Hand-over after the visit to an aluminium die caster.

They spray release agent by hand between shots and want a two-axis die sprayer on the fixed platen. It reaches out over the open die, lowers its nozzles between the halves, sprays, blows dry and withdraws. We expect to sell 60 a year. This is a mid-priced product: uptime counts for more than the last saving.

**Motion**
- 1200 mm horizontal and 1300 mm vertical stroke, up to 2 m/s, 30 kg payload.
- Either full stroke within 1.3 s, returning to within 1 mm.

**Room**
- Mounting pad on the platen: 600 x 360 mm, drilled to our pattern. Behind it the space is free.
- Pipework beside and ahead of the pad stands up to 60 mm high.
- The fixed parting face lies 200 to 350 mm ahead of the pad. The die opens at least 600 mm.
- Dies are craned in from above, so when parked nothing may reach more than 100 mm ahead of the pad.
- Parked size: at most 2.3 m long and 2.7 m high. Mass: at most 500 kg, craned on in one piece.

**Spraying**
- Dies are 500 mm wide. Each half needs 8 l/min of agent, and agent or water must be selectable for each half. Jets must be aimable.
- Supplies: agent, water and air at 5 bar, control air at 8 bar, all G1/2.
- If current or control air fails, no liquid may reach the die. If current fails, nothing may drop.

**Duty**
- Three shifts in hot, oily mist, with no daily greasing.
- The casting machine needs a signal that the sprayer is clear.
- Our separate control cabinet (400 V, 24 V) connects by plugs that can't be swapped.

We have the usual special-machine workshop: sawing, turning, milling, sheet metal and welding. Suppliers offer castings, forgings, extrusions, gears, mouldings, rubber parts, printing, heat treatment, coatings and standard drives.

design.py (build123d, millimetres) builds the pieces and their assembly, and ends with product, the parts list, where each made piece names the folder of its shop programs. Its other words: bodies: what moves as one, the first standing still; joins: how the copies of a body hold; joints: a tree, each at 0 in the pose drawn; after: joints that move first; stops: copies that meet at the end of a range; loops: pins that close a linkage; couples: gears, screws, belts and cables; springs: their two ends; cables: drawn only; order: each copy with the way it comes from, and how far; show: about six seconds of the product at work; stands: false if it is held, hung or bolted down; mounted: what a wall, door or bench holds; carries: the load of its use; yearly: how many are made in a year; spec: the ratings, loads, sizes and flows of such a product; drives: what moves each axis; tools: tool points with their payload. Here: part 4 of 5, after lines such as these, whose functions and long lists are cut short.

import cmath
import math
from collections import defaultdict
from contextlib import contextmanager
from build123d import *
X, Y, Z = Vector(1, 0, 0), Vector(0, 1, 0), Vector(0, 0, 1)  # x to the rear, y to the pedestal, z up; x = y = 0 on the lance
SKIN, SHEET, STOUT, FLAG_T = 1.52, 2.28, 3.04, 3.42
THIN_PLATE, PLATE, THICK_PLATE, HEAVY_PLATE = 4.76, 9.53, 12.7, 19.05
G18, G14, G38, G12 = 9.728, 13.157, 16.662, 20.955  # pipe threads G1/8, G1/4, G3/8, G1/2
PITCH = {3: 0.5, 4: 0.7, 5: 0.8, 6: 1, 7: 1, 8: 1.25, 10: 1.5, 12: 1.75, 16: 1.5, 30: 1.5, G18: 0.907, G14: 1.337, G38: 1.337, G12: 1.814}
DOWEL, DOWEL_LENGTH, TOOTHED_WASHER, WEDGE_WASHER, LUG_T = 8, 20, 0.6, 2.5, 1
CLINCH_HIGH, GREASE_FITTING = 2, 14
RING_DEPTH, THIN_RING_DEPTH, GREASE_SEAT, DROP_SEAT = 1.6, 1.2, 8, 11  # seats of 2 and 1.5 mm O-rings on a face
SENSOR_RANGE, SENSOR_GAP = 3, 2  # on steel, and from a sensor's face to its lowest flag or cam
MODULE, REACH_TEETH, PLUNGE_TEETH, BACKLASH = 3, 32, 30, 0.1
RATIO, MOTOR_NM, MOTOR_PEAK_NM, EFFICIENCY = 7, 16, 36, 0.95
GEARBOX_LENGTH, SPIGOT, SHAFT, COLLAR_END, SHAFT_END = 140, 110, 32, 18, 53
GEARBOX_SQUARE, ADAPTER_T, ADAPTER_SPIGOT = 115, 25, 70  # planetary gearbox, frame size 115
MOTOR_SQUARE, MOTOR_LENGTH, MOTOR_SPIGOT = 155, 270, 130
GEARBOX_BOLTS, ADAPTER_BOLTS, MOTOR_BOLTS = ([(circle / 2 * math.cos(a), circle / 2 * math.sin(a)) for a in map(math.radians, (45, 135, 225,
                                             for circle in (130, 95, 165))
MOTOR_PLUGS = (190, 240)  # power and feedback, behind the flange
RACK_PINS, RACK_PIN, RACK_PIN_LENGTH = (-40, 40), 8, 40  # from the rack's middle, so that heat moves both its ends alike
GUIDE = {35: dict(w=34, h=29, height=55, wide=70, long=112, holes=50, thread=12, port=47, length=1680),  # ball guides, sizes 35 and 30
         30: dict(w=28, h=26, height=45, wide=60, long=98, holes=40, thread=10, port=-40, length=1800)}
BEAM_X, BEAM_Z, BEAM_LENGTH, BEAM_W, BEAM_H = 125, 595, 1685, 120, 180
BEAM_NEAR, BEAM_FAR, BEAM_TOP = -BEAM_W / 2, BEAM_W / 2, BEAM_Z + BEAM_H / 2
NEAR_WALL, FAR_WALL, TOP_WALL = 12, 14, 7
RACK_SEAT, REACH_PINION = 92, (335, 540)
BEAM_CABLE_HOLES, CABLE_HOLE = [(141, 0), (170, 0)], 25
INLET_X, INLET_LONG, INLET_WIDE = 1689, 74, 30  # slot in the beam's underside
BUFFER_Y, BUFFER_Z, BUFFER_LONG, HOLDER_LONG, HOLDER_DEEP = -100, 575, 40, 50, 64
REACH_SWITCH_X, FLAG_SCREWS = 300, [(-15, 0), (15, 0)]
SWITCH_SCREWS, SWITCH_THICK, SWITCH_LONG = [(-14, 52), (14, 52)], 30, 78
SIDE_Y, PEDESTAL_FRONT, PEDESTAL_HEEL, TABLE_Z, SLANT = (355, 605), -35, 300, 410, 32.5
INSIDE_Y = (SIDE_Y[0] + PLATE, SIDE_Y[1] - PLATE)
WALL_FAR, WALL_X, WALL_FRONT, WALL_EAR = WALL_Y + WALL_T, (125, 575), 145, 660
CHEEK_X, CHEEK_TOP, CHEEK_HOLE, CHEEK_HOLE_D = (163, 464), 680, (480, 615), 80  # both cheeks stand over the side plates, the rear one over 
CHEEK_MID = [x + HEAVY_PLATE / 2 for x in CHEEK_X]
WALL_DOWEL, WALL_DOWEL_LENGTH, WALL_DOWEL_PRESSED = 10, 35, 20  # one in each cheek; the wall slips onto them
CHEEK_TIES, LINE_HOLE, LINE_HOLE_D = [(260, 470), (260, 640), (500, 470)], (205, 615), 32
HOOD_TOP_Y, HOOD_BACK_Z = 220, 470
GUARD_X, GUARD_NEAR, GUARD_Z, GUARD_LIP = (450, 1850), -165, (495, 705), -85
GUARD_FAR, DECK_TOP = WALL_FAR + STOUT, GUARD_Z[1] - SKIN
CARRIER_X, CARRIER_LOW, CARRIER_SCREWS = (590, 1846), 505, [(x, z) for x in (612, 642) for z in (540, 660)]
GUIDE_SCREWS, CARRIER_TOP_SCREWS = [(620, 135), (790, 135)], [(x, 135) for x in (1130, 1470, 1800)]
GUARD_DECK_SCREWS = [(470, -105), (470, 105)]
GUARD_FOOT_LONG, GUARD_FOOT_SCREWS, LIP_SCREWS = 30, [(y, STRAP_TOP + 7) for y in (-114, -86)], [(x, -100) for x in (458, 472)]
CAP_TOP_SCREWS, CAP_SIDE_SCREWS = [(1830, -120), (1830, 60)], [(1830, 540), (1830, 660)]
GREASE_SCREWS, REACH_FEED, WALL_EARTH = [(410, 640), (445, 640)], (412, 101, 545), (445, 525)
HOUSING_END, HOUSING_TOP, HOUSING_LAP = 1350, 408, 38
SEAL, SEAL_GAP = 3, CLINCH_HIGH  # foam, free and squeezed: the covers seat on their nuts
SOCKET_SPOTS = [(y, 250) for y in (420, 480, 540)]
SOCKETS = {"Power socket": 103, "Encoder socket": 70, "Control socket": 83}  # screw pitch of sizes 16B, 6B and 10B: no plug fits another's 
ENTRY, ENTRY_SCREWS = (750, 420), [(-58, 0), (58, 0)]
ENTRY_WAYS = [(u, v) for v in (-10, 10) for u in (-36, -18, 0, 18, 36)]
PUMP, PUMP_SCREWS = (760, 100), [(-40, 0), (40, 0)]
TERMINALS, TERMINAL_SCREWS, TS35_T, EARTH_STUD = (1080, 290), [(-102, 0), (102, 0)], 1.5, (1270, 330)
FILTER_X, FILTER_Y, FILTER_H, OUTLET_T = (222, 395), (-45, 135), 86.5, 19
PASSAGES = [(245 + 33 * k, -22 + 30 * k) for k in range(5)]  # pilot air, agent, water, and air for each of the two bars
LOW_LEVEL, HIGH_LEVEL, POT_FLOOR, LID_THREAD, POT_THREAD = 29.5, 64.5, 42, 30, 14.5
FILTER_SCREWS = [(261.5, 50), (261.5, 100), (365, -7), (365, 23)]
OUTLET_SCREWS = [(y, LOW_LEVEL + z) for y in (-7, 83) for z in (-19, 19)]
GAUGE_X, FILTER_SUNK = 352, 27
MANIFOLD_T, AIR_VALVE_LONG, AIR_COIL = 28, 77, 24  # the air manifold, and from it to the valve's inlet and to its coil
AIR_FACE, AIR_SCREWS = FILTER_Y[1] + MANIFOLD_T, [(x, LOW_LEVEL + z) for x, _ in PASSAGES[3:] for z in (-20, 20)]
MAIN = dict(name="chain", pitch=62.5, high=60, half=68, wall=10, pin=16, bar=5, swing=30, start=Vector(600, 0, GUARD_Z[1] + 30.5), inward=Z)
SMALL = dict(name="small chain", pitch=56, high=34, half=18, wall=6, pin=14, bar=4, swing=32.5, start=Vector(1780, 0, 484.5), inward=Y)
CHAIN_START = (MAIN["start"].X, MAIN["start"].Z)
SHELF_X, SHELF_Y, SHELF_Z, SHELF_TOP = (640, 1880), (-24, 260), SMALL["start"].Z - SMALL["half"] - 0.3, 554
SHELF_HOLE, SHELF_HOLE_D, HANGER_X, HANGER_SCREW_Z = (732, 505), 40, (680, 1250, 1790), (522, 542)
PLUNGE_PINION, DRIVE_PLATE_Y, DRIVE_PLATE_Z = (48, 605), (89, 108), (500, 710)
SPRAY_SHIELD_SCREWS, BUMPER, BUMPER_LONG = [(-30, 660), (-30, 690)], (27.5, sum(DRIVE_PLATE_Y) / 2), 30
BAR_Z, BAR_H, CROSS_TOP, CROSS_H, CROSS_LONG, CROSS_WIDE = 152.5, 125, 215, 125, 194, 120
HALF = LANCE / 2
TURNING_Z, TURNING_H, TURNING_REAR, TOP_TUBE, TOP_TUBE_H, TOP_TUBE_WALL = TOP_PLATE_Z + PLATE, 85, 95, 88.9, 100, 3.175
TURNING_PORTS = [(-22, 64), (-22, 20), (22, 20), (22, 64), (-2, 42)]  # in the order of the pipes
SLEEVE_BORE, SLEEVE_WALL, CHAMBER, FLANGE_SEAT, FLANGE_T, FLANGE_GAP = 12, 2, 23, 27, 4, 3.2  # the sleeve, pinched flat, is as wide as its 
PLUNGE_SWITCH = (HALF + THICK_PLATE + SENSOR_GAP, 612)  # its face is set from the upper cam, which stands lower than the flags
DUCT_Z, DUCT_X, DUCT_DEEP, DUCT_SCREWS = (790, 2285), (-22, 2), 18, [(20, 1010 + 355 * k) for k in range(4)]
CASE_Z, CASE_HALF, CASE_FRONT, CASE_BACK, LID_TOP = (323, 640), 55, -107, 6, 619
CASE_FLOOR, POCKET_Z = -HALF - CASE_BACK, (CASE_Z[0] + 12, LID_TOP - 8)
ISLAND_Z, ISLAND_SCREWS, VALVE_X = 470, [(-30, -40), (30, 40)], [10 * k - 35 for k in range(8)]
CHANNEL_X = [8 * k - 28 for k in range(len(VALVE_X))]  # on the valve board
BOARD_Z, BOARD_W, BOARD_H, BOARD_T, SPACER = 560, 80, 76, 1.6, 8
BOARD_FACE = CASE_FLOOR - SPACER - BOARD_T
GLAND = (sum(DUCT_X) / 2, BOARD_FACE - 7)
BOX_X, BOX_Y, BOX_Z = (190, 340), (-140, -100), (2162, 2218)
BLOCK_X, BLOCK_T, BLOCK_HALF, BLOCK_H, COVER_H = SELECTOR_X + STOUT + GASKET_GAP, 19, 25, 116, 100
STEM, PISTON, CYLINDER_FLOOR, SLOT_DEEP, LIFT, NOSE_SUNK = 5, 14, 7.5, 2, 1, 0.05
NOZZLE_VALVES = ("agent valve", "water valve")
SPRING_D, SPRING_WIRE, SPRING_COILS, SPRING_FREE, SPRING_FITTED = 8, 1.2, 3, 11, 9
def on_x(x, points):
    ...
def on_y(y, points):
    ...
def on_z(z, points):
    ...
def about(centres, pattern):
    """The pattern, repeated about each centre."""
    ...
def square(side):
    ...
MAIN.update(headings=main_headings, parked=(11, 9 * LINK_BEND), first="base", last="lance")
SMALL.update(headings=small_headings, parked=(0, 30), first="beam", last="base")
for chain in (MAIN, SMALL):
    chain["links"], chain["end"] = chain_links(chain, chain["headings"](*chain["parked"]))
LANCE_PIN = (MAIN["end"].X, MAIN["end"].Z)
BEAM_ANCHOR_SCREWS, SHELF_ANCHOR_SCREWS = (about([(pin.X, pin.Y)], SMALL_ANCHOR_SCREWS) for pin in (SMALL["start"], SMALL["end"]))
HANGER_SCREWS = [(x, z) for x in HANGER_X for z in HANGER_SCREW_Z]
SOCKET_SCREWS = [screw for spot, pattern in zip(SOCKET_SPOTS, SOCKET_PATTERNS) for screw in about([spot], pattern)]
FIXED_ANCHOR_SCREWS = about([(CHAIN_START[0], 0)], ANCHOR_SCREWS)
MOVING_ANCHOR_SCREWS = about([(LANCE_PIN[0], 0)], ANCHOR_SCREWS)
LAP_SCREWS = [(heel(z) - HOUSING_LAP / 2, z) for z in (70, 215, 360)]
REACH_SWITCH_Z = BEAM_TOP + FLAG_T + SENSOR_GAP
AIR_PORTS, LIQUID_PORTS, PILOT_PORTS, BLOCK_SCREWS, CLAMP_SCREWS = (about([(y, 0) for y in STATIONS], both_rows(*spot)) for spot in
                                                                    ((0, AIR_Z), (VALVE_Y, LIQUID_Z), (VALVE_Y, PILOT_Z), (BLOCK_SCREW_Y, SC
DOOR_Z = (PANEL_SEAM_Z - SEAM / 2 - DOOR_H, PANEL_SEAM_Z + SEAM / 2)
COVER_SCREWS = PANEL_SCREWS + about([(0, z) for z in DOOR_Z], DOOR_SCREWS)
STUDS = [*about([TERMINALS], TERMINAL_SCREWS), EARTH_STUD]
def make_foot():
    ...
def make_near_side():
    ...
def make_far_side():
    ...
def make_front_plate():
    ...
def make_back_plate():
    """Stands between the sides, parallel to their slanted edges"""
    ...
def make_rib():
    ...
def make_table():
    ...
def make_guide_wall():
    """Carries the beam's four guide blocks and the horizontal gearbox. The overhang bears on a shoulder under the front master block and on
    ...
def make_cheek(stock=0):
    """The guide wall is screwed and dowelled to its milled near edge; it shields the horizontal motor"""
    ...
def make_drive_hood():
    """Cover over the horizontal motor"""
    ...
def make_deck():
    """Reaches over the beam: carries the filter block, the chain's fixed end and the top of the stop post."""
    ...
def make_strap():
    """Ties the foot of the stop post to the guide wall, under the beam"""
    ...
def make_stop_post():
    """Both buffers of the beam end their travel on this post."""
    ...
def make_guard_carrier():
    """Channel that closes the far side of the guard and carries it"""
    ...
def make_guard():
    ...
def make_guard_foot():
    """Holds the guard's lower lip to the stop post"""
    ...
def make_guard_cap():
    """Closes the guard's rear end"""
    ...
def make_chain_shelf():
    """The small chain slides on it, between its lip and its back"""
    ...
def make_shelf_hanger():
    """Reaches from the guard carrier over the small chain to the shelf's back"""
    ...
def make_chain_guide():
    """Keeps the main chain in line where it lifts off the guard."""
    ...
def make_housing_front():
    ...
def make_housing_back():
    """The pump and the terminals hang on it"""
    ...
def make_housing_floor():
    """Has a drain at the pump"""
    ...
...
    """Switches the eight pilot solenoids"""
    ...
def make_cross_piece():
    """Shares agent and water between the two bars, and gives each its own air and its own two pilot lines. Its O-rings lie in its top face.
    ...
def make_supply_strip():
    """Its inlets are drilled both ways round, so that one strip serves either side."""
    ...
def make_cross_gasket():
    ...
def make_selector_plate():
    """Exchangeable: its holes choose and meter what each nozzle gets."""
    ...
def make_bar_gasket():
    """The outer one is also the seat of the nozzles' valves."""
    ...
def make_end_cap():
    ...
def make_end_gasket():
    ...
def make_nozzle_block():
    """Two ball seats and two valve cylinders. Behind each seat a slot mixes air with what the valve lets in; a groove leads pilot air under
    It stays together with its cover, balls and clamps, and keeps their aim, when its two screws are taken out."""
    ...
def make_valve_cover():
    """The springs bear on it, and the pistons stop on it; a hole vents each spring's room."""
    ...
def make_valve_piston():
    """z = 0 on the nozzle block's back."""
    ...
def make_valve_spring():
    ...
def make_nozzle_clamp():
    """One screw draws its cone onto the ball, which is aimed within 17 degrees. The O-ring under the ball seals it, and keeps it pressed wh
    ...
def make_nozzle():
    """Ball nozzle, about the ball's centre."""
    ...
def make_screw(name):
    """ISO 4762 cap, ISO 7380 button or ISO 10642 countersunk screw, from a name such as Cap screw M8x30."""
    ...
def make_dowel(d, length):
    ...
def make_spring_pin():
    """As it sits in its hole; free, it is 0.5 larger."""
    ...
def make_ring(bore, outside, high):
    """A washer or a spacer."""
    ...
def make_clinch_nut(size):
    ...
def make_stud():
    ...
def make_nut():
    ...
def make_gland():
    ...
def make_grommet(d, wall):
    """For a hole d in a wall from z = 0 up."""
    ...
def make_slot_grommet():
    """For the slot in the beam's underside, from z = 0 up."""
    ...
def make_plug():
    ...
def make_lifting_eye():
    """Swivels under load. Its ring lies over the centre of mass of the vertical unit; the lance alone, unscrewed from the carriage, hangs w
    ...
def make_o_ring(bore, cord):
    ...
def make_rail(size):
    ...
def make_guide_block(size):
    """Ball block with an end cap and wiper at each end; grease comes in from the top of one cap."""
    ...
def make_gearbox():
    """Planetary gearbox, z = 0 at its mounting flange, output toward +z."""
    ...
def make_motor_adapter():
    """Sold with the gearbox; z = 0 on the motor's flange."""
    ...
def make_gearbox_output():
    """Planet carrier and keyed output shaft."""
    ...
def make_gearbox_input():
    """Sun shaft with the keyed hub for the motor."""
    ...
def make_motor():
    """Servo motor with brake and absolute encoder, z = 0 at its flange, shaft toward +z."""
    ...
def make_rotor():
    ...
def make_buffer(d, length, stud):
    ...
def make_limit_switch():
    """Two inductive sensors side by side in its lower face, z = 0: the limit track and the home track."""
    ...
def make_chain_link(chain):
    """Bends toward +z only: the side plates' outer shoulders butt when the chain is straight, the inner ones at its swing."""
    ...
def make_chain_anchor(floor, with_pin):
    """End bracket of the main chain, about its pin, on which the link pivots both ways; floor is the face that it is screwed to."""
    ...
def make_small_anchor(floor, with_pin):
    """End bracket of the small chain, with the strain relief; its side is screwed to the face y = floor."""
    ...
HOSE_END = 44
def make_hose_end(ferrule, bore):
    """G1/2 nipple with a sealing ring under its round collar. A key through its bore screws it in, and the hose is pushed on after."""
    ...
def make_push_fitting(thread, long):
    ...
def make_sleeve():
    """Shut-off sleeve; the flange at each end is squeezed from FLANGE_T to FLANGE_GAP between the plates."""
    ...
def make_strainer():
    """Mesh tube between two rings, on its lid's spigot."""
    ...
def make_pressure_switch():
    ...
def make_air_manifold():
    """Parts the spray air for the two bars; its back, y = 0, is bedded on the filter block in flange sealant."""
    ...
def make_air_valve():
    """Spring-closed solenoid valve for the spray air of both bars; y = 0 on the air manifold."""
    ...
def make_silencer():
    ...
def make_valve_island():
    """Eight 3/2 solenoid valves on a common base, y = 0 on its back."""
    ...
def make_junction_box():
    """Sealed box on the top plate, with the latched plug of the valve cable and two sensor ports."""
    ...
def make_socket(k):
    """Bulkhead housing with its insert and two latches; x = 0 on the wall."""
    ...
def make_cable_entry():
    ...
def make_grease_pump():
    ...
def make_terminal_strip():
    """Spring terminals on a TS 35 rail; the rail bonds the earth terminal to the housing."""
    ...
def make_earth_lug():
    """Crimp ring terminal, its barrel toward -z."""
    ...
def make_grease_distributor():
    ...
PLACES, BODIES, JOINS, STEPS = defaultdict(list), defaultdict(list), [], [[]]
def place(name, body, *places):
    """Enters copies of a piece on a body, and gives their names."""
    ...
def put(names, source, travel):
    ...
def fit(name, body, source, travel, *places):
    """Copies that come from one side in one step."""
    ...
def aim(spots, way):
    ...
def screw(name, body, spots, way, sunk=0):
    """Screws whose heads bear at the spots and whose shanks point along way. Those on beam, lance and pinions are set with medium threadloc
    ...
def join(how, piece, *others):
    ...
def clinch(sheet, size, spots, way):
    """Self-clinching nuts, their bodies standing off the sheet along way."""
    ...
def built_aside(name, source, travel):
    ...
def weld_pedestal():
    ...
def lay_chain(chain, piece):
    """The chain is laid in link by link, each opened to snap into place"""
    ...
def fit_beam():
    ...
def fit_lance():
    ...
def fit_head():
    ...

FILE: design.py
def fit_service_housing():
    near, far = INSIDE_Y
    with built_aside("service housing", X, 400):
        fit("Housing wrap", "base", Z, 0, Pos())
        clinch("Housing wrap-1", 4, on_x(HOUSING_END - SHEET, SOCKET_SCREWS), -X)
        clinch("Housing wrap-1", 5, on_z(HOUSING_TOP - SHEET, about([ENTRY], ENTRY_SCREWS)), -Z)
        fit("Housing floor", "base", -X, 30, Pos())
        with built_aside("housing back", Y, 30):
            fit("Housing back", "base", Y, 0, Pos(0, far, 0))
            clinch("Housing back-1", 5, on_y(far - SHEET, LAP_SCREWS), -Y)
            join("press", "Housing back-1", *fit("Stud", "base", Y, 20, *aim(on_y(far, STUDS), -Y)))
        with built_aside("housing front", -Y, 30):
            fit("Housing front", "base", -Y, 0, Pos(0, near, 0))
            clinch("Housing front-1", 5, on_y(near + SHEET, LAP_SCREWS), Y)
            clinch("Housing front-1", 5, on_y(near, COVER_SCREWS), -Y)
        join("weld", "Housing wrap-1", "Housing floor-1", "Housing back-1", "Housing front-1")  # TIG corner seams
        join("weld", "Housing floor-1", "Housing back-1", "Housing front-1")
        fit("Terminal strip", "base", -Y, 280, Pos(TERMINALS[0], far - SHEET, TERMINALS[1]))
        STEPS[-1].append({"put": place("Grease pump", "base", Pos(PUMP[0], far - SHEET, PUMP[1])), "path": [(0, -10, 0), (-600, 0, 0)]})
        screw("Button M5x10", "base", on_y(far, about([PUMP], PUMP_SCREWS)), -Y)
        fit("Toothed washer", "base", -Y, 280, *aim(on_y(far - SHEET, [EARTH_STUD]), -Y))
        fit("Earth lug", "base", -Y, 280, *map(Pos, on_y(far - SHEET - TOOTHED_WASHER, [EARTH_STUD])))
        fit("Nut", "base", -Y, 280, *aim(on_y(far - SHEET - TS35_T, STUDS[:2]) + on_y(far - SHEET - TOOTHED_WASHER - LUG_T, [EARTH_STUD]), -Y))
        for name, spot in zip(SOCKETS, on_x(HOUSING_END, SOCKET_SPOTS)):
            fit(name, "base", X, 40, Pos(spot))
        screw("Button M4x10", "base", on_x(HOUSING_END + 4, SOCKET_SCREWS), -X)
        fit("Cable entry", "base", Z, 20, Pos(*ENTRY, HOUSING_TOP))
        screw("Button M5x12", "base", on_z(HOUSING_TOP + 5, about([ENTRY], ENTRY_SCREWS)), -Z)
    screw("Flat M5x16", "base", on_y(SIDE_Y[0], LAP_SCREWS), Y)
    screw("Flat M5x16", "base", on_y(SIDE_Y[1], LAP_SCREWS), -Y)
    fit("Door seal", "base", -Y, 20, Pos(0, near + (SEAL - SEAL_GAP) / 2, 0))
    fit("Slant panel", "base", -Y, 20, Pos(0, near - SEAL_GAP, 0))
    fit("Door", "base", -Y, 20, *[Pos(0, near - SEAL_GAP, z) for z in DOOR_Z])
    screw("Button M5x8", "base", on_y(near - SEAL_GAP - SHEET, COVER_SCREWS), Y)

def fit_guards():
    with built_aside("guard carrier", Y, 60):
        fit("Guard carrier", "base", Y, 0, Pos())
        clinch("Guard carrier-1", 5, on_z(DECK_TOP - STOUT, GUIDE_SCREWS + CARRIER_TOP_SCREWS), -Z)
        fit("Shelf hanger", "base", Y, 20, *[Pos(x, 0, 0) for x in HANGER_X])
        screw("Button M5x12", "base", on_y(WALL_FAR, HANGER_SCREWS), Y)
    screw("Cap M8x20", "base", on_y(GUARD_FAR, CARRIER_SCREWS), -Y)
    with built_aside("chain shelf", -Z, 100):
        fit("Chain shelf", "base", Z, 0, Pos())
        clinch("Chain shelf-1", 5, on_z(SHELF_Z - SHEET, SHELF_ANCHOR_SCREWS), -Z)
        fit("Shelf grommet", "base", Y, 15, *aim(on_y(SHELF_Y[1], [SHELF_HOLE]), Y))
        fit("Shelf anchor", "base", Z, 50, Plane(SMALL["end"], x_dir=X, z_dir=-Y).location)
        screw("Button M5x8", "base", on_z(SHELF_Z + 3, SHELF_ANCHOR_SCREWS), -Z)
    screw("Button M5x12", "base", on_y(SHELF_Y[1] + SHEET, HANGER_SCREWS), -Y)
    lay_chain(SMALL, "Small chain link")
    fit("Guard", "base", -Y, 340, Pos())
    with built_aside("guard cap", X, 50):
        fit("Guard cap", "base", X, 0, Pos())
        clinch("Guard cap-1", 5, on_z(DECK_TOP - SHEET, CAP_TOP_SCREWS), -Z)
        clinch("Guard cap-1", 5, on_y(WALL_FAR - SHEET, CAP_SIDE_SCREWS), -Y)
    screw("Button M5x10", "base", on_z(GUARD_Z[0], LIP_SCREWS), Z)
    screw("Button M5x8", "base", on_z(GUARD_Z[1], CARRIER_TOP_SCREWS + GUARD_DECK_SCREWS + CAP_TOP_SCREWS), -Z)
    screw("Button M5x10", "base", on_y(GUARD_FAR, CAP_SIDE_SCREWS), -Y)
    fit("Chain guide", "base", Z, 30, Pos(0, 0, GUARD_Z[1]))
    screw("Button M5x10", "base", on_z(GUARD_Z[1] + SHEET, GUIDE_SCREWS), -Z)
    fit("Drive hood", "base", Y, 30, Pos())
    screw("Button M5x10", "base", on_z(CHEEK_TOP + SKIN, [(x, HOOD_TOP_Y) for x in CHEEK_MID]), -Z)
    screw("Button M5x10", "base", on_y(SIDE_Y[1] + SKIN, [(x, HOOD_BACK_Z) for x in CHEEK_MID]), -Y)


def fit_media():
    top, low, rear = DECK_TOP + FILTER_H, DECK_TOP + LOW_LEVEL, FILTER_X[1]
    outlets = [(y, low) for _, y in PASSAGES]
    inlets = [(x, DECK_TOP + (HIGH_LEVEL if k < 3 else LOW_LEVEL)) for k, (x, _) in enumerate(PASSAGES) if k != 3]  # the last is the air manifold's
    ports = about([(0, TURNING_Z)], TURNING_PORTS)
    with built_aside("filter", Z, 60):
        fit("Filter block", "base", Z, 0, Pos(0, 0, DECK_TOP))
        fit("Lid ring", "base", Z, 20, *map(Pos, on_z(top - RING_DEPTH / 2, PASSAGES[:3])))
        with built_aside("strainers", Z, 60):
            put(place("Strainer lid", "base", *map(Pos, on_z(top, PASSAGES[:3]))), Z, 0)
            STEPS[-1].append({"put": place("Grip ring", "base", *map(Pos, on_z(top - LID_STEM - GRIP_LONG / 2, PASSAGES[:3]))), "in_place": "opened"})
            fit("Strainer", "base", -Z, 20, *map(Pos, on_z(DECK_TOP + POT_FLOOR, PASSAGES[:3])))
        fit("Outlet ring", "base", X, 20, *aim(on_x(rear - RING_DEPTH / 2, outlets), X))
        fit("Outlet plate", "base", X, 20, Pos(rear, 0, DECK_TOP))
        screw("Cap M6x30", "base", on_x(rear + OUTLET_T, about([(0, DECK_TOP)], OUTLET_SCREWS)), -X)
        fit("Pressure switch", "base", -Y, 20, Pos(GAUGE_X, FILTER_Y[0], low))
        fit("Air manifold", "base", Y, 20, Pos(0, FILTER_Y[1], DECK_TOP))
        screw("Cap M6x40", "base", on_y(AIR_FACE, about([(0, DECK_TOP)], AIR_SCREWS)), -Y)
        fit("Air valve", "base", Y, 20, *map(Pos, on_y(AIR_FACE, inlets[3:])))
        for name, chosen, face in (("Small hose end", slice(0, 3), FILTER_Y[1]), ("Large hose end", slice(3, 5), AIR_FACE + AIR_VALVE_LONG)):
            fit(name, "base", X, 20, *aim(on_x(rear + OUTLET_T, outlets[chosen]), X))
            fit(name, "base", Y, 20, *aim(on_y(face, inlets[chosen]), Y))
    screw("Cap M6x70", "base", on_z(top - FILTER_SUNK, FILTER_SCREWS), -Z, FILTER_SUNK)
    fit("Limit switch", "base", Z, 110, Pos(REACH_SWITCH_X, FILTER_Y[0], REACH_SWITCH_Z))
    screw("Cap M5x40", "base", on_y(FILTER_Y[0] - SWITCH_THICK, about([(REACH_SWITCH_X, REACH_SWITCH_Z)], SWITCH_SCREWS)), Y)
    fit("Small hose end", "lance", X, 20, *aim(on_x(TURNING_REAR, [*ports[:2], ports[4]]), X))
    fit("Large hose end", "lance", X, 20, *aim(on_x(TURNING_REAR, ports[2:4]), X))
    fit("Fixed anchor", "base", Z, 70, Pos(CHAIN_START[0], 0, CHAIN_START[1]))
    screw("Button M5x16", "base", on_z(GUARD_Z[1] + 3, FIXED_ANCHOR_SCREWS), -Z)
    fit("Moving anchor", "lance", Z, 70, Pos(LANCE_PIN[0], 0, LANCE_PIN[1]))
    screw("Button M5x12", "lance", on_z(TURNING_Z + 3, MOVING_ANCHOR_SCREWS), -Z)
    lay_chain(MAIN, "Chain link")


for stage in (weld_pedestal, fit_beam, fit_lance, fit_head, fit_service_housing, fit_guards, fit_media):
    stage()


def copies(name, piece):
    return [where * piece for where in PLACES[name]]


def screws(name):
    return copies(name, make_screw(name))


if __name__ == "__main__":
    assembly = Compound(children=[
        *copies("Foot", make_foot()),  # Foot
        *copies("Near side", make_near_side()),  # Near side
        *copies("Front plate", make_front_plate()),  # Front plate
        *copies("Back plate", make_back_plate()),  # Back plate
        *copies("Far side", make_far_side()),  # Far side
        *copies("Rib", make_rib()),  # Rib
        *copies("Table", make_table()),  # Table
        *copies("Guide wall", make_guide_wall()),  # Guide wall
        *copies("Wall dowel", make_dowel(WALL_DOWEL, WALL_DOWEL_LENGTH)),  # Wall dowel
        *copies("Grease ring", make_o_ring(5, 1.5)),  # Grease ring
        *copies("Cheek", make_cheek()),  # Cheek
        *copies("Beam", make_beam()),  # Beam
        *copies("Reach rail", make_rail(35)),  # Reach rail
        *copies("Reach block", make_guide_block(35)),  # Reach block
        *copies("Reach rack", make_reach_rack()),  # Reach rack
        *copies("Rack pin", make_spring_pin()),  # Rack pin
        *copies("Flag", make_flag()),  # Flag
        *copies("Top grommet", make_grommet(CABLE_HOLE, TOP_WALL)),  # Top grommet
        *copies("Slot grommet", make_slot_grommet()),  # Slot grommet
        *copies("Lock washer", make_ring(8.7, 13.5, WEDGE_WASHER)),  # Lock washer
        *copies("Grease fitting", make_push_fitting(6, GREASE_FITTING)),  # Grease fitting
        *copies("Cheek grommet", make_grommet(CHEEK_HOLE_D, HEAVY_PLATE)),  # Cheek grommet
        *copies("Line grommet", make_grommet(LINE_HOLE_D, HEAVY_PLATE)),  # Line grommet
        *copies("Toothed washer", make_ring(5.3, 10, TOOTHED_WASHER)),  # Toothed washer
        *copies("Earth lug", make_earth_lug()),  # Earth lug
        *copies("Gearbox", make_gearbox()),  # Gearbox
        *copies("Gearbox output", make_gearbox_output()),  # Gearbox output
        *copies("Gearbox input", make_gearbox_input()),  # Gearbox input
        *copies("Reach pinion", make_reach_pinion()),  # Reach pinion
        *copies("Pinion washer", make_pinion_washer()),  # Pinion washer
        *copies("Motor adapter", make_motor_adapter()),  # Motor adapter
        *copies("Motor", make_motor()),  # Motor
        *copies("Rotor", make_rotor()),  # Rotor
        *copies("Pinion tray", make_pinion_tray()),  # Pinion tray
        *copies("Nose plate", make_nose_plate()),  # Nose plate
        *copies("Buffer shield", make_buffer_shield()),  # Buffer shield
        *copies("Dowel", make_dowel(DOWEL, DOWEL_LENGTH)),  # Dowel
        *copies("Buffer holder", make_buffer_holder()),  # Buffer holder
        *copies("Reach buffer", make_buffer(50, BUFFER_LONG, 10)),  # Reach buffer
        *copies("Beam anchor", make_small_anchor(BEAM_TOP - BEAM_H - SMALL["start"].Z, True)),  # Beam anchor
        *copies("Strap", make_strap()),  # Strap
        *copies("Stop post", make_stop_post()),  # Stop post
        *copies("Guard foot", make_guard_foot()),  # Guard foot
        *copies("Grease distributor", make_grease_distributor()),  # Grease distributor
        *copies("Deck", make_deck()),  # Deck
        *copies("Carriage", make_carriage()),  # Carriage
        *copies("Pinion cover", make_pinion_cover()),  # Pinion cover
        *copies("Lance", make_lance()),  # Lance
        *copies("Plunge rail", make_rail(30)),  # Plunge rail
        *copies("Plunge block", make_guide_block(30)),  # Plunge block
        *copies("Plunge rack", make_plunge_rack()),  # Plunge rack
        *copies("Valve plate", make_valve_plate()),  # Valve plate
        *copies("Sleeve", make_sleeve()),  # Sleeve
        *copies("Distributor block", make_distributor_block()),  # Distributor block
        *copies("Socket plate", make_socket_plate()),  # Socket plate
        *copies("Pipe ring", make_o_ring(17, 2)),  # Pipe ring
        *copies("Pilot ring", make_o_ring(14, 2)),  # Pilot ring
        *copies("Ring plate", make_ring_plate()),  # Ring plate
        *copies("Pipe", make_pipe()),  # Pipe
        *copies("Pilot pipe", make_pilot_pipe()),  # Pilot pipe
        *copies("Top plate", make_top_plate()),  # Top plate
        *copies("Turning block", make_turning_block()),  # Turning block
        *copies("Lifting eye", make_lifting_eye()),  # Lifting eye
        *copies("Drop ring", make_o_ring(8, 1.5)),  # Drop ring
        *copies("Rail stop", make_rail_stop()),  # Rail stop
        *copies("Upper cam", make_upper_cam()),  # Upper cam
        *copies("Push fitting", make_push_fitting(7, 16)),  # Push fitting
        *copies("Drop fitting", make_push_fitting(5, 12)),  # Drop fitting
        *copies("Valve case", make_valve_case()),  # Valve case
        *copies("Silencer", make_silencer()),  # Silencer
        *copies("Gland", make_gland()),  # Gland
        *copies("Valve island", make_valve_island()),  # Valve island
        *copies("Spacer", make_ring(3.2, 6, SPACER)),  # Spacer
        *copies("Valve board", make_valve_board()),  # Valve board
        *copies("Duct", make_duct()),  # Duct
        *copies("Lid gasket", make_lid_gasket()),  # Lid gasket
        *copies("Valve lid", make_valve_lid()),  # Valve lid
        *copies("Cowl", make_cowl()),  # Cowl
        *copies("Drive plate", make_drive_plate()),  # Drive plate
        *copies("Plunge buffer", make_buffer(40, BUMPER_LONG, 8)),  # Plunge buffer
        *copies("Lance stop", make_lance_stop()),  # Lance stop
        *copies("Spray shield", make_spray_shield()),  # Spray shield
        *copies("Plunge pinion", make_plunge_pinion()),  # Plunge pinion
        *copies("Limit switch", make_limit_switch()),  # Limit switch
        *copies("Brace", make_brace()),  # Brace
        *copies("Top tube", make_top_tube()),  # Top tube
        *copies("Top lid", make_top_lid()),  # Top lid
        *copies("Junction box", make_junction_box()),  # Junction box
        *copies("Head ring", make_o_ring(20, 2)),  # Head ring
        *copies("Cross piece", make_cross_piece()),  # Cross piece
        *copies("Drop plug", make_plug()),  # Drop plug
        *copies("Cross gasket", make_cross_gasket()),  # Cross gasket
        *copies("Supply strip", make_supply_strip()),  # Supply strip
        *copies("End gasket", make_end_gasket()),  # End gasket
        *copies("End cap", make_end_cap()),  # End cap
        *copies("Bar gasket", make_bar_gasket()),  # Bar gasket
        *copies("Selector plate", make_selector_plate()),  # Selector plate
        *copies("Nozzle block", make_nozzle_block()),  # Nozzle block
        *copies("Valve piston", make_valve_piston()),  # Valve piston
        *copies("Stem ring", make_o_ring(3.5, 1)),  # Stem ring
        *copies("Piston ring", make_o_ring(11.5, 1.5)),  # Piston ring
        *copies("Valve spring", make_valve_spring()),  # Valve spring
        *copies("Valve cover", make_valve_cover()),  # Valve cover
        *copies("Ball ring", make_o_ring(10, 2)),  # Ball ring
        *copies("Nozzle", make_nozzle()),  # Nozzle
        *copies("Nozzle clamp", make_nozzle_clamp()),  # Nozzle clamp
        *copies("Housing wrap", make_housing_wrap()),  # Housing wrap
        *copies("Clinch nut M4", make_clinch_nut(4)),  # Clinch nut M4
        *copies("Clinch nut M5", make_clinch_nut(5)),  # Clinch nut M5
        *copies("Housing floor", make_housing_floor()),  # Housing floor
        *copies("Housing back", make_housing_back()),  # Housing back
        *copies("Stud", make_stud()),  # Stud
        *copies("Housing front", make_housing_front()),  # Housing front
        *copies("Terminal strip", make_terminal_strip()),  # Terminal strip
        *copies("Grease pump", make_grease_pump()),  # Grease pump
        *copies("Nut", make_nut()),  # Nut
        *copies("Power socket", make_socket(0)),  # Power socket
        *copies("Encoder socket", make_socket(1)),  # Encoder socket
        *copies("Control socket", make_socket(2)),  # Control socket
        *copies("Cable entry", make_cable_entry()),  # Cable entry
        *copies("Door seal", make_door_seal()),  # Door seal
        *copies("Slant panel", make_slant_panel()),  # Slant panel
        *copies("Door", make_door()),  # Door
        *copies("Guard carrier", make_guard_carrier()),  # Guard carrier
        *copies("Shelf hanger", make_shelf_hanger()),  # Shelf hanger
        *copies("Chain shelf", make_chain_shelf()),  # Chain shelf
        *copies("Shelf grommet", make_grommet(SHELF_HOLE_D, SHEET)),  # Shelf grommet
        *copies("Shelf anchor", make_small_anchor(SHELF_Z - SMALL["end"].Z, False)),  # Shelf anchor
        *copies("Small chain link", make_chain_link(SMALL)),  # Small chain link
        *copies("Guard", make_guard()),  # Guard
        *copies("Guard cap", make_guard_cap()),  # Guard cap
        *copies("Chain guide", make_chain_guide()),  # Chain guide
        *copies("Drive hood", make_drive_hood()),  # Drive hood
        *copies("Filter block", make_filter_block()),  # Filter block
        *copies("Strainer", make_strainer()),  # Strainer
        *copies("Lid ring", make_o_ring(31, 2)),  # Lid ring
        *copies("Strainer lid", make_strainer_lid()),  # Strainer lid
        *copies("Grip ring", make_o_ring(GRIP_ROOT, 1.5)),  # Grip ring
        *copies("Outlet ring", make_o_ring(22, 2)),  # Outlet ring
        *copies("Outlet plate", make_outlet_plate()),  # Outlet plate
        *copies("Pressure switch", make_pressure_switch()),  # Pressure switch
        *copies("Air manifold", make_air_manifold()),  # Air manifold
        *copies("Air valve", make_air_valve()),  # Air valve
        *copies("Small hose end", make_hose_end(23, 10)),  # Small hose end
        *copies("Large hose end", make_hose_end(28, 14)),  # Large hose end
        *copies("Fixed anchor", make_chain_anchor(GUARD_Z[1] - CHAIN_START[1], True)),  # Fixed anchor
        *copies("Moving anchor", make_chain_anchor(TURNING_Z - LANCE_PIN[1], False)),  # Moving anchor
        *copies("Chain link", make_chain_link(MAIN)),  # Chain link
        *screws("Button screw M4x10"),  # Button screw M4x10
        *screws("Button screw M5x8"),  # Button screw M5x8
        *screws("Button screw M5x10"),  # Button screw M5x10
        *screws("Button screw M5x12"),  # Button screw M5x12
        *screws("Button screw M5x16"),  # Button screw M5x16
        *screws("Cap screw M3x14"),  # Cap screw M3x14
        *screws("Cap screw M4x12"),  # Cap screw M4x12
        *screws("Cap screw M4x20"),  # Cap screw M4x20
        *screws("Cap screw M5x16"),  # Cap screw M5x16
        *screws("Cap screw M5x20"),  # Cap screw M5x20
        *screws("Cap screw M5x40"),  # Cap screw M5x40
        *screws("Cap screw M5x50"),  # Cap screw M5x50
        *screws("Cap screw M6x30"),  # Cap screw M6x30
        *screws("Cap screw M6x40"),  # Cap screw M6x40
        *screws("Cap screw M6x60"),  # Cap screw M6x60
        *screws("Cap screw M6x70"),  # Cap screw M6x70
        *screws("Cap screw M6x120"),  # Cap screw M6x120
        *screws("Cap screw M8x16"),  # Cap screw M8x16
        *screws("Cap screw M8x20"),  # Cap screw M8x20
        *screws("Cap screw M8x25"),  # Cap screw M8x25
        *screws("Cap screw M8x30"),  # Cap screw M8x30
        *screws("Cap screw M8x50"),  # Cap screw M8x50
        *screws("Cap screw M8x55"),  # Cap screw M8x55
        *screws("Cap screw M8x65"),  # Cap screw M8x65
        *screws("Cap screw M8x80"),  # Cap screw M8x80
        *screws("Cap screw M8x100"),  # Cap screw M8x100
        *screws("Cap screw M8x110"),  # Cap screw M8x110
        *screws("Cap screw M8x140"),  # Cap screw M8x140
        *screws("Cap screw M10x30"),  # Cap screw M10x30
        *screws("Cap screw M10x50"),  # Cap screw M10x50
        *screws("Cap screw M10x120"),  # Cap screw M10x120
        *screws("Cap screw M12x40"),  # Cap screw M12x40
        *screws("Flat screw M3x8"),  # Flat screw M3x8
        *screws("Flat screw M5x16"),  # Flat screw M5x16
        *screws("Flat screw M5x20"),  # Flat screw M5x20
        *screws("Flat screw M8x30"),  # Flat screw M8x30
        *screws("Flat screw M8x35"),  # Flat screw M8x35
        *screws("Flat screw M12x30"),  # Flat screw M12x30
    ])

# ================================================================ the product
TEAL, YELLOW, GREY, SILVER, BLACK = "#11808f paint", "#e6bd35 paint", "#c9cbd6 paint", "aluminium", "#1b1b20 anodised"
STEEL, SHEET_STEEL, ALLOY, PROFILE, RUBBER = "mild steel S235", "steel DC01", "aluminium 6061-T6", "aluminium 6063-T6", "rubber NBR"
MADE = [
    (STEEL, TEAL, ["Foot", "Near side", "Far side", "Front plate", "Back plate", "Rib", "Table", "Cheek"]),
    (STEEL, YELLOW, ["Deck", "Strap", "Guard foot", "Spray shield", "Flag"]),
    (STEEL, "zinc steel", ["Upper cam"]),
    ("structural steel S355", "zinc steel", ["Pinion washer"]),
    (SHEET_STEEL, YELLOW, ["Guard", "Guard carrier", "Guard cap", "Chain guide", "Brace", "Chain shelf", "Pinion tray", "Pinion cover"]),
    (SHEET_STEEL, TEAL, ["Drive hood"]),
    (SHEET_STEEL, GREY, ["Housing wrap", "Housing floor", "Housing front", "Housing back", "Slant panel", "Door"]),
    (ALLOY, TEAL, ["Guide wall"]),
    (ALLOY, YELLOW, ["Stop post"]),
    (ALLOY, SILVER, ["Nose plate", "Buffer shield", "Carriage", "Drive plate", "Socket plate", "Valve plate", "Ring plate", "Top plate", "Turning block", "Top lid",
                     "Rail stop", "Lance stop", "Valve case", "Valve lid", "Outlet plate", "Strainer lid", "Valve cover", "Nozzle clamp", "Shelf hanger"]),
    (ALLOY, BLACK, ["Buffer holder", "Filter block", "Air manifold", "Distributor block", "Cross piece", "Selector plate", "Nozzle block", "End cap"]),
    (PROFILE, SILVER, ["Beam", "Lance", "Duct", "Top tube"]),
    (PROFILE, BLACK, ["Supply strip"]),
    ("aluminium 5052-H32", SILVER, ["Cowl"]),
    ("stainless steel 304", "stainless steel", ["Pipe", "Pilot pipe", "Valve spring"]),
    ("stainless steel 303", "stainless steel", ["Nozzle", "Valve piston"]),
    ("steel C45", "steel", ["Reach rack", "Plunge rack"]),
    ("case-hardening steel 16MnCr5", "steel", ["Reach pinion", "Plunge pinion"]),
    (RUBBER, "black rubber", ["Cross gasket", "Bar gasket", "End gasket", "Lid gasket"]),
    ("foam", "black rubber", ["Door seal"]),  # closed-cell EPDM
    ("FR4", "green plastic", ["Valve board"]),
]


def threads(spots, way, d, length, male=False):
    return [{"male": male, "d": d, "pitch": PITCH[d], "from": tuple(Vector(spot)), "to": tuple(Vector(spot) + way * length)} for spot in spots]


def bought(name, finish, grams, material="steel", **more):
    return {"bought": name, "finish": finish, "grams": grams, "material": material, **more}


ORIGIN = [(0, 0, 0)]
GEARBOX, MOTOR = "planetary gearbox size 115, 7:1, 300 Nm, shaft 32", "AC servo motor 400 V 16 Nm 3000 rpm, 24 V holding brake 23 Nm, multi-turn encoder"
REACH_GUIDE, PLUNGE_GUIDE = "linear ball guide size 35, rail 1680, two blocks", "linear ball guide size 30, rail 1800, two blocks"
CHAIN, SMALL_CHAIN = "energy chain 116 x 50, R125, with pivoting end brackets", "energy chain 24 x 26, R100, for side mounting, with pivoting end brackets"
BOUGHT = {
    "Reach rail": bought(REACH_GUIDE, "nickel", 10500),
    "Reach block": bought(REACH_GUIDE, "steel", 1450, threads=threads(on_z(GUIDE[35]["height"], square(GUIDE[35]["holes"])), -Z, 8, GUIDE[35]["thread"])),
    "Plunge rail": bought(PLUNGE_GUIDE, "nickel", 8000),
    "Plunge block": bought(PLUNGE_GUIDE, "steel", 880, threads=threads(on_z(GUIDE[30]["height"], square(GUIDE[30]["holes"])), -Z, 8, GUIDE[30]["thread"])),
    "Gearbox": bought(GEARBOX, "dark grey paint", 5200, threads=threads(on_z(ADAPTER_T - GEARBOX_LENGTH, ADAPTER_BOLTS), Z, 8, 18)),
    "Motor adapter": bought("motor adapter plate, spigot 130, M10 on 165", "dark grey paint", 1200, "aluminium", threads=threads(on_z(0, MOTOR_BOLTS), Z, 10, ADAPTER_T)),
    "Gearbox output": bought(GEARBOX, "steel", 2400, threads=threads([(0, 0, SHAFT_END - 3)], -Z, 12, 25)),
    "Gearbox input": bought(GEARBOX, "steel", 700),
    "Motor": bought(MOTOR, "black paint", 13000),
    "Rotor": bought(MOTOR, "steel", 4500),
    "Reach buffer": bought("cellular buffer 50 x 40 with M10 stud", "#ece8dc rubber", 75, "rubber", threads=threads(ORIGIN, -Z, 10, 20, True)),
    "Plunge buffer": bought("cellular buffer 40 x 30 with M8 stud", "#ece8dc rubber", 45, "rubber", threads=threads(ORIGIN, -Z, 8, 16, True)),
    "Limit switch": bought(f"inductive limit switch unit 24 V, range {SENSOR_RANGE} mm, two tracks at 16 pitch, IP67", "#f0c020 plastic", 160, "PA6-GF30"),
    "Chain link": bought(CHAIN, "#2b2b31 plastic", 125, "PA6-GF30"),
    "Fixed anchor": bought(CHAIN, "zinc steel", 350),
    "Moving anchor": bought(CHAIN, "zinc steel", 350),
    "Small chain link": bought(SMALL_CHAIN, "#2b2b31 plastic", 26, "PA6-GF30"),
    "Shelf anchor": bought(SMALL_CHAIN, "#2b2b31 plastic", 25, "PA6-GF30"),
    "Beam anchor": bought(SMALL_CHAIN, "#2b2b31 plastic", 25, "PA6-GF30"),
    "Lifting eye": bought("swivel eye bolt M12, 750 kg in every direction", "zinc steel", 190, threads=threads(ORIGIN, -Z, 12, 17, True)),
    "Drop plug": bought("screw plug G1/8 with sealing coat", "stainless steel", 2.5, "stainless steel 304", threads=threads(ORIGIN, Z, G18, 5, True)),
    "Drop fitting": bought("push-in fitting M5 for 4 mm tube", "nickel", 3.5, "brass", threads=threads(ORIGIN, -Z, 5, 4, True)),
    "Small hose end": bought("push-on hose end G1/2 with sealing ring and hexagon socket, DN13", "stainless steel", 110, "stainless steel 304", threads=threads(ORIGIN, -Z, G12, 11, True)),
    "Large hose end": bought("push-on hose end G1/2 with sealing ring and hexagon socket, DN16", "stainless steel", 150, "stainless steel 304", threads=threads(ORIGIN, -Z, G12, 11, True)),
    "Push fitting": bought("push-in fitting M7 for 6 mm tube", "nickel", 6, "brass", threads=threads(ORIGIN, -Z, 7, 6, True)),
    "Grease fitting": bought("push-in fitting M6 for 4 mm grease line", "nickel", 5, "brass", threads=threads(ORIGIN, -Z, 6, 5, True)),
    "Sleeve": bought("pinch valve sleeve DN12, chloroprene", "black rubber", 12, "rubber CR", tube=SLEEVE_BORE + 2 * SLEEVE_WALL),
    "Strainer": bought("strainer insert, 1 inch, 0.2 mm mesh", "stainless steel", 20, "stainless steel 304"),
    "Pressure switch": bought("pressure switch 24 V 2 A, 1 to 10 bar, swivel G1/4", "#c4c6d0 plastic", 180, "brass", threads=threads(ORIGIN, Y, G14, 9, True)),
    "Air valve": bought("solenoid valve G1/2 for air, 14 mm bore, 24 V 10 W, spring-closed, with swivel nipple and sealing ring", "nickel", 900, "brass",
                        threads=threads(ORIGIN, -Y, G12, 11, True) + threads([(0, AIR_VALVE_LONG, 0)], -Y, G12, 14)),
    "Silencer": bought("exhaust silencer G3/8", "black plastic", 12, "HDPE", threads=threads(ORIGIN, Z, G38, 10, True)),
    "Valve island": bought("valve island, eight 3/2 solenoid valves 24 V 1 W, four normally open and four normally shut", "dark grey plastic", 480, "aluminium"),
    "Spacer": bought("spacer sleeve 6 x 3.2 x 8", "white plastic", 0.2, "PA6"),
    "Junction box": bought("junction box IP65 with 10-pole plug, 24 V", "#b9bcc2 paint", 650, "aluminium"),
    "Power socket": bought("heavy-duty bulkhead socket 16B, 500 V 35 A", "#a6a8ad paint", 260, "aluminium"),
    "Encoder socket": bought("heavy-duty bulkhead socket 6B, two shielded 8-pole signal modules, 50 V", "#a6a8ad paint", 170, "aluminium"),
    "Control socket": bought("heavy-duty bulkhead socket 10B, 42 poles, 250 V 10 A", "#a6a8ad paint", 200, "aluminium"),
    "Cable entry": bought("cable entry plate with ten grommets and strain relief", "black plastic", 60, "PA6"),
    "Grease pump": bought("grease pump 24 V 40 W with level switch, 1 litre", "dark grey plastic", 3200, "aluminium", threads=threads(on_y(0, PUMP_SCREWS), -Y, 5, 12)),
    "Terminal strip": bought("terminal strip on TS 35 rail, 24 V, with fuses and earth terminal", "grey plastic", 420, "PA6"),
    "Toothed washer": bought("toothed lock washer DIN 6797 A 5.3", "zinc steel", 0.3),
    "Lock washer": bought("wedge-lock washer pair M8, 8.7 x 13.5 x 2.5", "zinc steel", 1.5),
    "Top grommet": bought("rubber grommet for a 25 hole, 7 wall", "black rubber", 3, "rubber"),
    "Slot grommet": bought("oval rubber grommet for a 74 x 30 slot, 7 wall", "black rubber", 6, "rubber"),
    "Shelf grommet": bought("rubber grommet for a 40 hole, 2 wall", "black rubber", 3, "rubber"),
    "Line grommet": bought("rubber grommet for a 32 hole, 19 wall", "black rubber", 6, "rubber"),
    "Cheek grommet": bought("rubber grommet for an 80 hole, 19 wall", "black rubber", 16, "rubber"),
    "Earth lug": bought("crimp ring terminal M5 for the 6 mm2 earth wire", "tin", 2, "copper"),
    "Grease distributor": bought("progressive grease distributor, eight outlets", "zinc steel", 850),
    "Dowel": {"bought": f"ISO2338 {DOWEL}x{DOWEL_LENGTH}"},
    "Rack pin": bought(f"slotted spring pin ISO 8752 {RACK_PIN} x {RACK_PIN_LENGTH}", "blackened steel", 9, "spring steel"),
    "Wall dowel": {"bought": f"ISO2338 {WALL_DOWEL}x{WALL_DOWEL_LENGTH}"},
    **{name: {"bought": size} for name, size in
       (("Clinch nut M4", "CLINCH M4"), ("Clinch nut M5", "CLINCH M5"), ("Stud", "STUD M5x12"), ("Nut", "ISO4032 M5"), ("Gland", "GLAND M16"))},
    **{name: {"bought": f"ORING {size}", "material": "rubber FKM"} for name, size in
       (("Pipe ring", "17x2"), ("Pilot ring", "14x2"), ("Head ring", "20x2"), ("Outlet ring", "22x2"), ("Lid ring", "31x2"), ("Ball ring", "10x2"),
        ("Grease ring", "5x1.5"), ("Drop ring", "8x1.5"), ("Stem ring", "3.5x1"), ("Piston ring", "11.5x1.5"), ("Grip ring", "13.5x1.5"))},
    **{name: {"bought": {"Cap": "ISO4762", "Button": "ISO7380", "Flat": "ISO10642"}[name.split()[0]] + " " + name.split()[2]} for name in PLACES if " screw " in name},
}
PIECES = {name: {"folder": name.lower().replace(" ", "_"), "material": material, "finish": finish} for material, finish, names in MADE for name in names} | BOUGHT
for name in ("Cap screw M4x20", "Cap screw M5x16", "Cap screw M5x20", "Cap screw M5x40", "Cap screw M6x30", *(name for name in PLACES if name.startswith("Button"))):
    PIECES[name]["material"] = "stainless steel 304"  # A2, for the spray mist
PIECES["Strainer lid"]["threads"] = threads([(0, 0, -LID_RELIEF)], -Z, LID_THREAD, LID_STEM - LID_RELIEF, True)
PIECES["Filter block"]["threads"] = threads(on_z(FILTER_H - RING_DEPTH, PASSAGES[:3]), -Z, LID_THREAD, POT_THREAD - RING_DEPTH)


def axis_parts(axis, number, body, centre, teeth, sense):
    """Hinges, couples and drive of one rack axis: 43 mm (reach) or 40 mm (plunge) for each turn of the motor."""
    radius, name = MODULE * teeth / 2, axis.title()
    hinges = [{"name": f"{axis} {part}", "type": "hinge", "on": body, "moves": f"{axis} {part}", "at": centre, "axis": (0, 1, 0)} for part in ("pinion", "rotor")]
    couples = [{"follows": f"{axis} pinion", "drive": axis, "ratio": sense * math.degrees(1 / radius), "between": [f"{name} pinion-1", f"{name} rack-1"]},
               {"follows": f"{axis} rotor", "drive": f"{axis} pinion", "ratio": RATIO, "between": [f"Gearbox input-{number}", f"Gearbox output-{number}"], "unit": True}]
    newtons = lambda torque: round(torque * RATIO * EFFICIENCY * 1000 / radius, -1)
    drive = {"joint": axis, "by": [f"Motor-{number}", f"Rotor-{number}"], "rated": newtons(MOTOR_NM), "peak": newtons(MOTOR_PEAK_NM), "speed": 2000, "brake": True}
    return hinges, couples, [drive]


HINGES, COUPLES, DRIVES = (a + b for a, b in zip(
    axis_parts("reach", 1, "base", (REACH_PINION[0], WALL_FAR, REACH_PINION[1]), REACH_TEETH, -1),
    axis_parts("plunge", 2, "beam", (PLUNGE_PINION[0], DRIVE_PLATE_Y[1], PLUNGE_PINION[1]), PLUNGE_TEETH, -1)))
VALVE_SPOTS = [Vector(-BLOCK_X, -y, BAR_Z + z) for y, z in LIQUID_PORTS[:2]]
VALVE_SLIDES = [{"name": name, "type": "slide", "on": "lance", "moves": name, "at": tuple(spot), "axis": (-1, 0, 0), "range": [0, LIFT]} for name, spot in zip(NOZZLE_VALVES, VALVE_SPOTS)]
VALVE_STOPS = [{"joint": name, "at": at, "between": [f"Valve piston-{k + 1}", stop]} for k, name in enumerate(NOZZLE_VALVES) for at, stop in ((0, "Bar gasket-2"), (LIFT, "Valve cover-1"))]
VALVE_SPRINGS = [{"copy": f"Valve spring-{k + 1}", "from": [name, tuple(spot - X * (BLOCK_T - SPRING_FITTED))], "to": ["lance", tuple(spot - X * BLOCK_T)]}
                 for k, (name, spot) in enumerate(zip(NOZZLE_VALVES, VALVE_SPOTS))]

def chain_turns(chain, shape):
    headings = chain["headings"](*shape)
    return [b - a for a, b in zip([0, *headings], headings)]


def chain_hinges(chain):
    name = chain["name"]
    return [{"name": f"{name} pin {k + 1}", "type": "hinge", "on": f"{name} link {k}" if k else chain["first"], "moves": f"{name} link {k + 1}", "at": tuple(link.origin),
             "axis": tuple(-link.y_dir), "range": [-turn, chain["swing"] - turn], "limp": True} for k, (link, turn) in enumerate(zip(chain["links"], chain_turns(chain, chain["parked"])))]


def rolled(chain, shape, reach, plunge):
    """The chain's shape with the axes at these places, by Newton's method from a shape nearby."""
    end = lambda a, b: sum(cmath.rect(chain["pitch"], math.radians(heading)) for heading in chain["headings"](a, b))
    cross = lambda u, v: (u.conjugate() * v).imag
    (a, b), goal, step = shape, end(*chain["parked"]) + (-complex(reach, plunge) if chain is MAIN else reach), 0.001
    for _ in range(10):
        here = end(a, b)
        miss, by_a, by_b = goal - here, (end(a + step, b) - here) / step, (end(a, b + step) - here) / step
        a, b = a + cross(miss, by_b) / cross(by_a, by_b), b + cross(by_a, miss) / cross(by_a, by_b)
    return a, b


def show(cycle, parts=12):
    before, shapes, steps = (0, 0), {chain["name"]: chain["parked"] for chain in (MAIN, SMALL)}, []
    for goal, spraying, seconds in cycle:
        for part in range(1, parts + 1):
            reach, plunge = (a + (b - a) * (1 - math.cos(math.pi * part / parts)) / 2 for a, b in zip(before, goal))
            move = {"reach": reach, "plunge": plunge} | {name: LIFT * (name == spraying and part < parts) for name in NOZZLE_VALVES}
            for chain in (MAIN, SMALL):
                name, old = chain["name"], chain_turns(chain, shapes[chain["name"]])
                shapes[name] = rolled(chain, shapes[name], reach, plunge)
                turns, parked = chain_turns(chain, shapes[name]), chain_turns(chain, chain["parked"])
                bend = [k for k in range(len(turns) // 2 if chain is MAIN else len(turns)) if min(old[k], turns[k]) > 5]
                move |= {f"{name} pin {k + 1}": turn - parked[k] for k, turn in enumerate(turns) if k not in (bend[0], bend[-1])}
            steps.append({"move": {joint: round(value, 3) for joint, value in move.items()}, "seconds": round(seconds / parts, 3), "steady": True})
        before = goal
    return steps


# ---------------------------------------------------------------- hoses and cables
def laid(body, d, *stops):
    """A run that is straight from stop to stop and bends at 3.3 diameters."""
    points = [Vector(stop) for stop in stops]
    ways = [(b - a).normalized() for a, b in zip(points, points[1:])]
    run = [(points[0], ways[0])]
    for corner, a, b in zip(points[1:], ways, ways[1:]):
        back = 3.3 * d * math.tan(math.radians(a.get_angle(b)) / 2)
        run += [(corner - a * back, a), (corner + b * back, b)]
    return [[body, tuple(point), tuple(way)] for point, way in [*run, (points[-1], ways[-1])]]


def cable(d, colour, *runs):
    return {"d": d, "finish": f"{colour} rubber", "through": [point for run in runs for point in run]}


def in_chain(chain, across, inward):
    """A lane of a chain, through the middle of each link."""
    return [[f"{chain['name']} link {k + 1}", tuple(link.from_local_coords((chain["pitch"] / 2, across, inward))), tuple(link.x_dir)] for k, link in enumerate(chain["links"])]


def hose(k, d, y, up, port):
    """From the filter block through the main chain to the turning block."""
    start, low, high = FILTER_X[1] + OUTLET_T + HOSE_END, CHAIN_START[1] + up, LANCE_PIN[1] - up
    end = Vector(TURNING_REAR + HOSE_END, TURNING_PORTS[port][0], TURNING_Z + TURNING_PORTS[port][1])
    return cable(d, "black", [["base", (start, PASSAGES[k][1], DECK_TOP + LOW_LEVEL), (1, 0, 0)], ["base", (CHAIN_START[0] - 15, y, low), (1, 0, 0)]], in_chain(MAIN, y, up),
                 [["lance", (LANCE_PIN[0] - 70, y, high), (-1, 0, 0)], ["lance", tuple(end), (-1, 0, 0)]])


def grommet(k, z):
    return (ENTRY[0] + ENTRY_WAYS[k][0], ENTRY[1] + ENTRY_WAYS[k][1], z)


def from_socket(socket, k, z):
    """Stops from a socket's back, at height z, to below a grommet of the cable entry."""
    y = SOCKET_SPOTS[socket][0]
    return [(HOUSING_END - 18, y, z), (1150, y, z), (900, grommet(k, z)[1], z), grommet(k, z)]


def terminal(k, side=1):
    return Vector(TERMINALS[0] + 20 * k, INSIDE_Y[1] - SHEET - 28, TERMINALS[1] + 28 * side)


def from_terminal(number, k, z):
    """Stops from the top of a terminal to below a grommet."""
    x, y, _ = terminal(number)
    return [terminal(number), (x, y, z), grommet(k, z)]


def to_beam(d, lane, stops, onward):
    """From the stops along the shelf, through the small chain and up into the beam, and on from its nose; lane is the y and z in the beam's bracket."""
    (y, rise), start, end = lane, SMALL["end"], SMALL["start"]
    links = [[body, point, tuple(-Vector(way))] for body, point, way in in_chain(SMALL, -rise, y)[::-1]]
    z, corner = start.Z + rise, INLET_X + 27 + rise * math.tan(math.radians(22.5))
    return (laid("base", d, *stops, (start.X - 110, start.Y - y, z), (start.X - 10, start.Y - y, z)) + links
            + laid("beam", d, (end.X - 15, y, z), (corner, y, z), (corner - 44, y, z + 44), (onward[0][0], y, z + 44), *onward))


def onto_shelf(k, lane, u, v):
    """Stops from a grommet of the cable entry through the shelf's back; u and v give the place in its hole."""
    x, z = SHELF_HOLE[0] + u, SHELF_HOLE[1] + v
    return [grommet(k, z), (x, SHELF_Y[1] + 45, z), (x, SMALL["end"].Y - lane[0], z)]


def over_deck(k, x):
    """Stops from a grommet over the drive hood and the filter block."""
    high = DECK_TOP + FILTER_H + 5
    low, far = CHEEK_TOP + 12, FILTER_Y[1] + HOSE_END + 25
    return [grommet(k, low), (x, far + 60, low), (x, far, low), (x, far, high), (x, -10, high)]


REACH_PLUGS = [(REACH_PINION[0] + 30, WALL_FAR + GEARBOX_LENGTH + back, REACH_PINION[1] + MOTOR_SQUARE / 2 + 24) for back in MOTOR_PLUGS]
PLUNGE_PLUGS = [(PLUNGE_PINION[0] + 30, DRIVE_PLATE_Y[1] + GEARBOX_LENGTH + back, PLUNGE_PINION[1] + MOTOR_SQUARE / 2 + 24) for back in MOTOR_PLUGS]
POWER, FEEDBACK, SIGNAL, VALVES, PILOT_TUBE, GREASE = 13, 9, 5, 8, 6, 4
PUMP_FRONT, GREASE_BACK = INSIDE_Y[1] - SHEET - 115, WALL_FAR + 30
DUCT_WAY = (sum(DUCT_X) / 2, -HALF - 8)
ENCODER_SHEATH = "#2f8f5b"


def motor_cables():
    for k, (d, colour, y) in enumerate(((POWER, "orange", -12), (FEEDBACK, ENCODER_SHEATH, 12))):
        plug, way = REACH_PLUGS[k], 5 + k
        yield cable(d, colour, laid("base", d, *from_socket(k, way, 254 + 14 * k), grommet(way, CHEEK_HOLE[1]), (620, CHEEK_HOLE[0] + y, CHEEK_HOLE[1]),
                                    (CHEEK_X[1] - 20, CHEEK_HOLE[0] + y, CHEEK_HOLE[1]), (plug[0] + 30, *plug[1:]), plug))
    for k, (d, colour, lane, u, y) in enumerate(((POWER, "orange", (5, -5), -8, 0), (FEEDBACK, ENCODER_SHEATH, (-7, -6.5), 6, 3.5))):
        plug, x = PLUNGE_PLUGS[k], BEAM_CABLE_HOLES[k][0] - 4 + 2 * k
        yield cable(d, colour, to_beam(d, lane, [*from_socket(k, k, 226 + 14 * k), *onto_shelf(k, lane, u, -3)], [(x, y, 735 - 15 * k), (x, *plug[1:]), plug]))


def signal_cables():
    x, y, z = EARTH_STUD[0], INSIDE_Y[1] - SHEET - TOOTHED_WASHER - 3, EARTH_STUD[1] - 18
    yield cable(5, "green and yellow", laid("base", 5, (HOUSING_END - 18, SOCKET_SPOTS[0][0] + 12, 286), (x, SOCKET_SPOTS[0][0] + 12, 286), (x, y, 286), (x, y, z)))
    x, y, z = WALL_EARTH[0], WALL_FAR + TOOTHED_WASHER + 3, WALL_EARTH[1] + 18
    yield cable(5, "green and yellow", laid("base", 5, *from_terminal(4, 3, 337), grommet(3, 605), (620, CHEEK_HOLE[0] + 26, 605), (x, CHEEK_HOLE[0] + 26, 605), (x, y, z + 40), (x, y, z)))
    yield cable(12, "grey", laid("base", 12, (HOUSING_END - 18, SOCKET_SPOTS[2][0], 230), (1230, SOCKET_SPOTS[2][0], 215), terminal(2, -1) - Z * 55, terminal(2, -1)))
    yield cable(SIGNAL, "grey", laid("base", SIGNAL, terminal(-4, -1), terminal(-4, -1) - Z * 150, (PUMP[0] + 70, terminal(-4).Y, 112)))
    yield cable(SIGNAL, "grey", laid("base", SIGNAL, *from_terminal(-4, 9, 345), *over_deck(9, GAUGE_X), (GAUGE_X, FILTER_Y[0] - 2, DECK_TOP + LOW_LEVEL + 61)))
    x, z = GAUGE_X + 10, DECK_TOP + LOW_LEVEL + 61  # from the pressure switch to the air valve's coil
    yield cable(SIGNAL, "grey", laid("base", SIGNAL, (x, FILTER_Y[0] - 2, z), (x, AIR_FACE + AIR_COIL, z)))
    gland = Vector(REACH_SWITCH_X, FILTER_Y[0] - SWITCH_THICK / 2, REACH_SWITCH_Z + SWITCH_LONG + 10)
    yield cable(SIGNAL, "grey", laid("base", SIGNAL, *from_terminal(-3, 8, 355), *over_deck(8, GAUGE_X - 12), gland + Z * 18, gland))
    x, y, z = PLUNGE_SWITCH[0] + SWITCH_LONG + 10, BEAM_NEAR - SWITCH_THICK / 2, PLUNGE_SWITCH[1]
    yield cable(SIGNAL, "grey", to_beam(SIGNAL, (-8, 5), [*from_terminal(-2, 2, 365), *onto_shelf(2, (-8, 5), 8, 8)],
                                        [(178, -7, 620), (173, -6, 670), (170, -6, 706), (168, y - 2, 706), (168, y - 2, z), (x, y, z)]))
    lane, plug = (-29, 15), (293, BOX_Y[1] - 3, BOX_Z[1] + 22)
    low, high = CHAIN_START[1] + lane[1], LANCE_PIN[1] - lane[1]
    yield cable(VALVES, "grey", laid("base", VALVES, *from_terminal(-1, 7, 375), grommet(7, 710), (520, 200, 775), (520, lane[0], 765), (565, lane[0], low), (CHAIN_START[0], lane[0], low)),
                in_chain(MAIN, *lane), laid("lance", VALVES, (LANCE_PIN[0] - 20, lane[0], high), (plug[0], lane[0], high), plug))
    yield cable(VALVES, "white", laid("lance", VALVES, (258, plug[1] - 17, plug[2] + 9), (120, -110, plug[2] + 9), (55, -75, DUCT_Z[1] + 28), (*DUCT_WAY, DUCT_Z[1] + 28), (*DUCT_WAY, DUCT_Z[0] - 20),
                                      (*GLAND, CASE_Z[1] + 50), (*GLAND, BOARD_Z + 36)))
    for u, x in zip(CHANNEL_X, VALVE_X):
        yield cable(3, "grey", laid("lance", 3, (u, BOARD_FACE - 5, BOARD_Z - 28), (u, BOARD_FACE - 5, BOARD_Z - 41), (x, CASE_FLOOR - 30, ISLAND_Z + 39), (x, CASE_FLOOR - 32, ISLAND_Z + 32)))
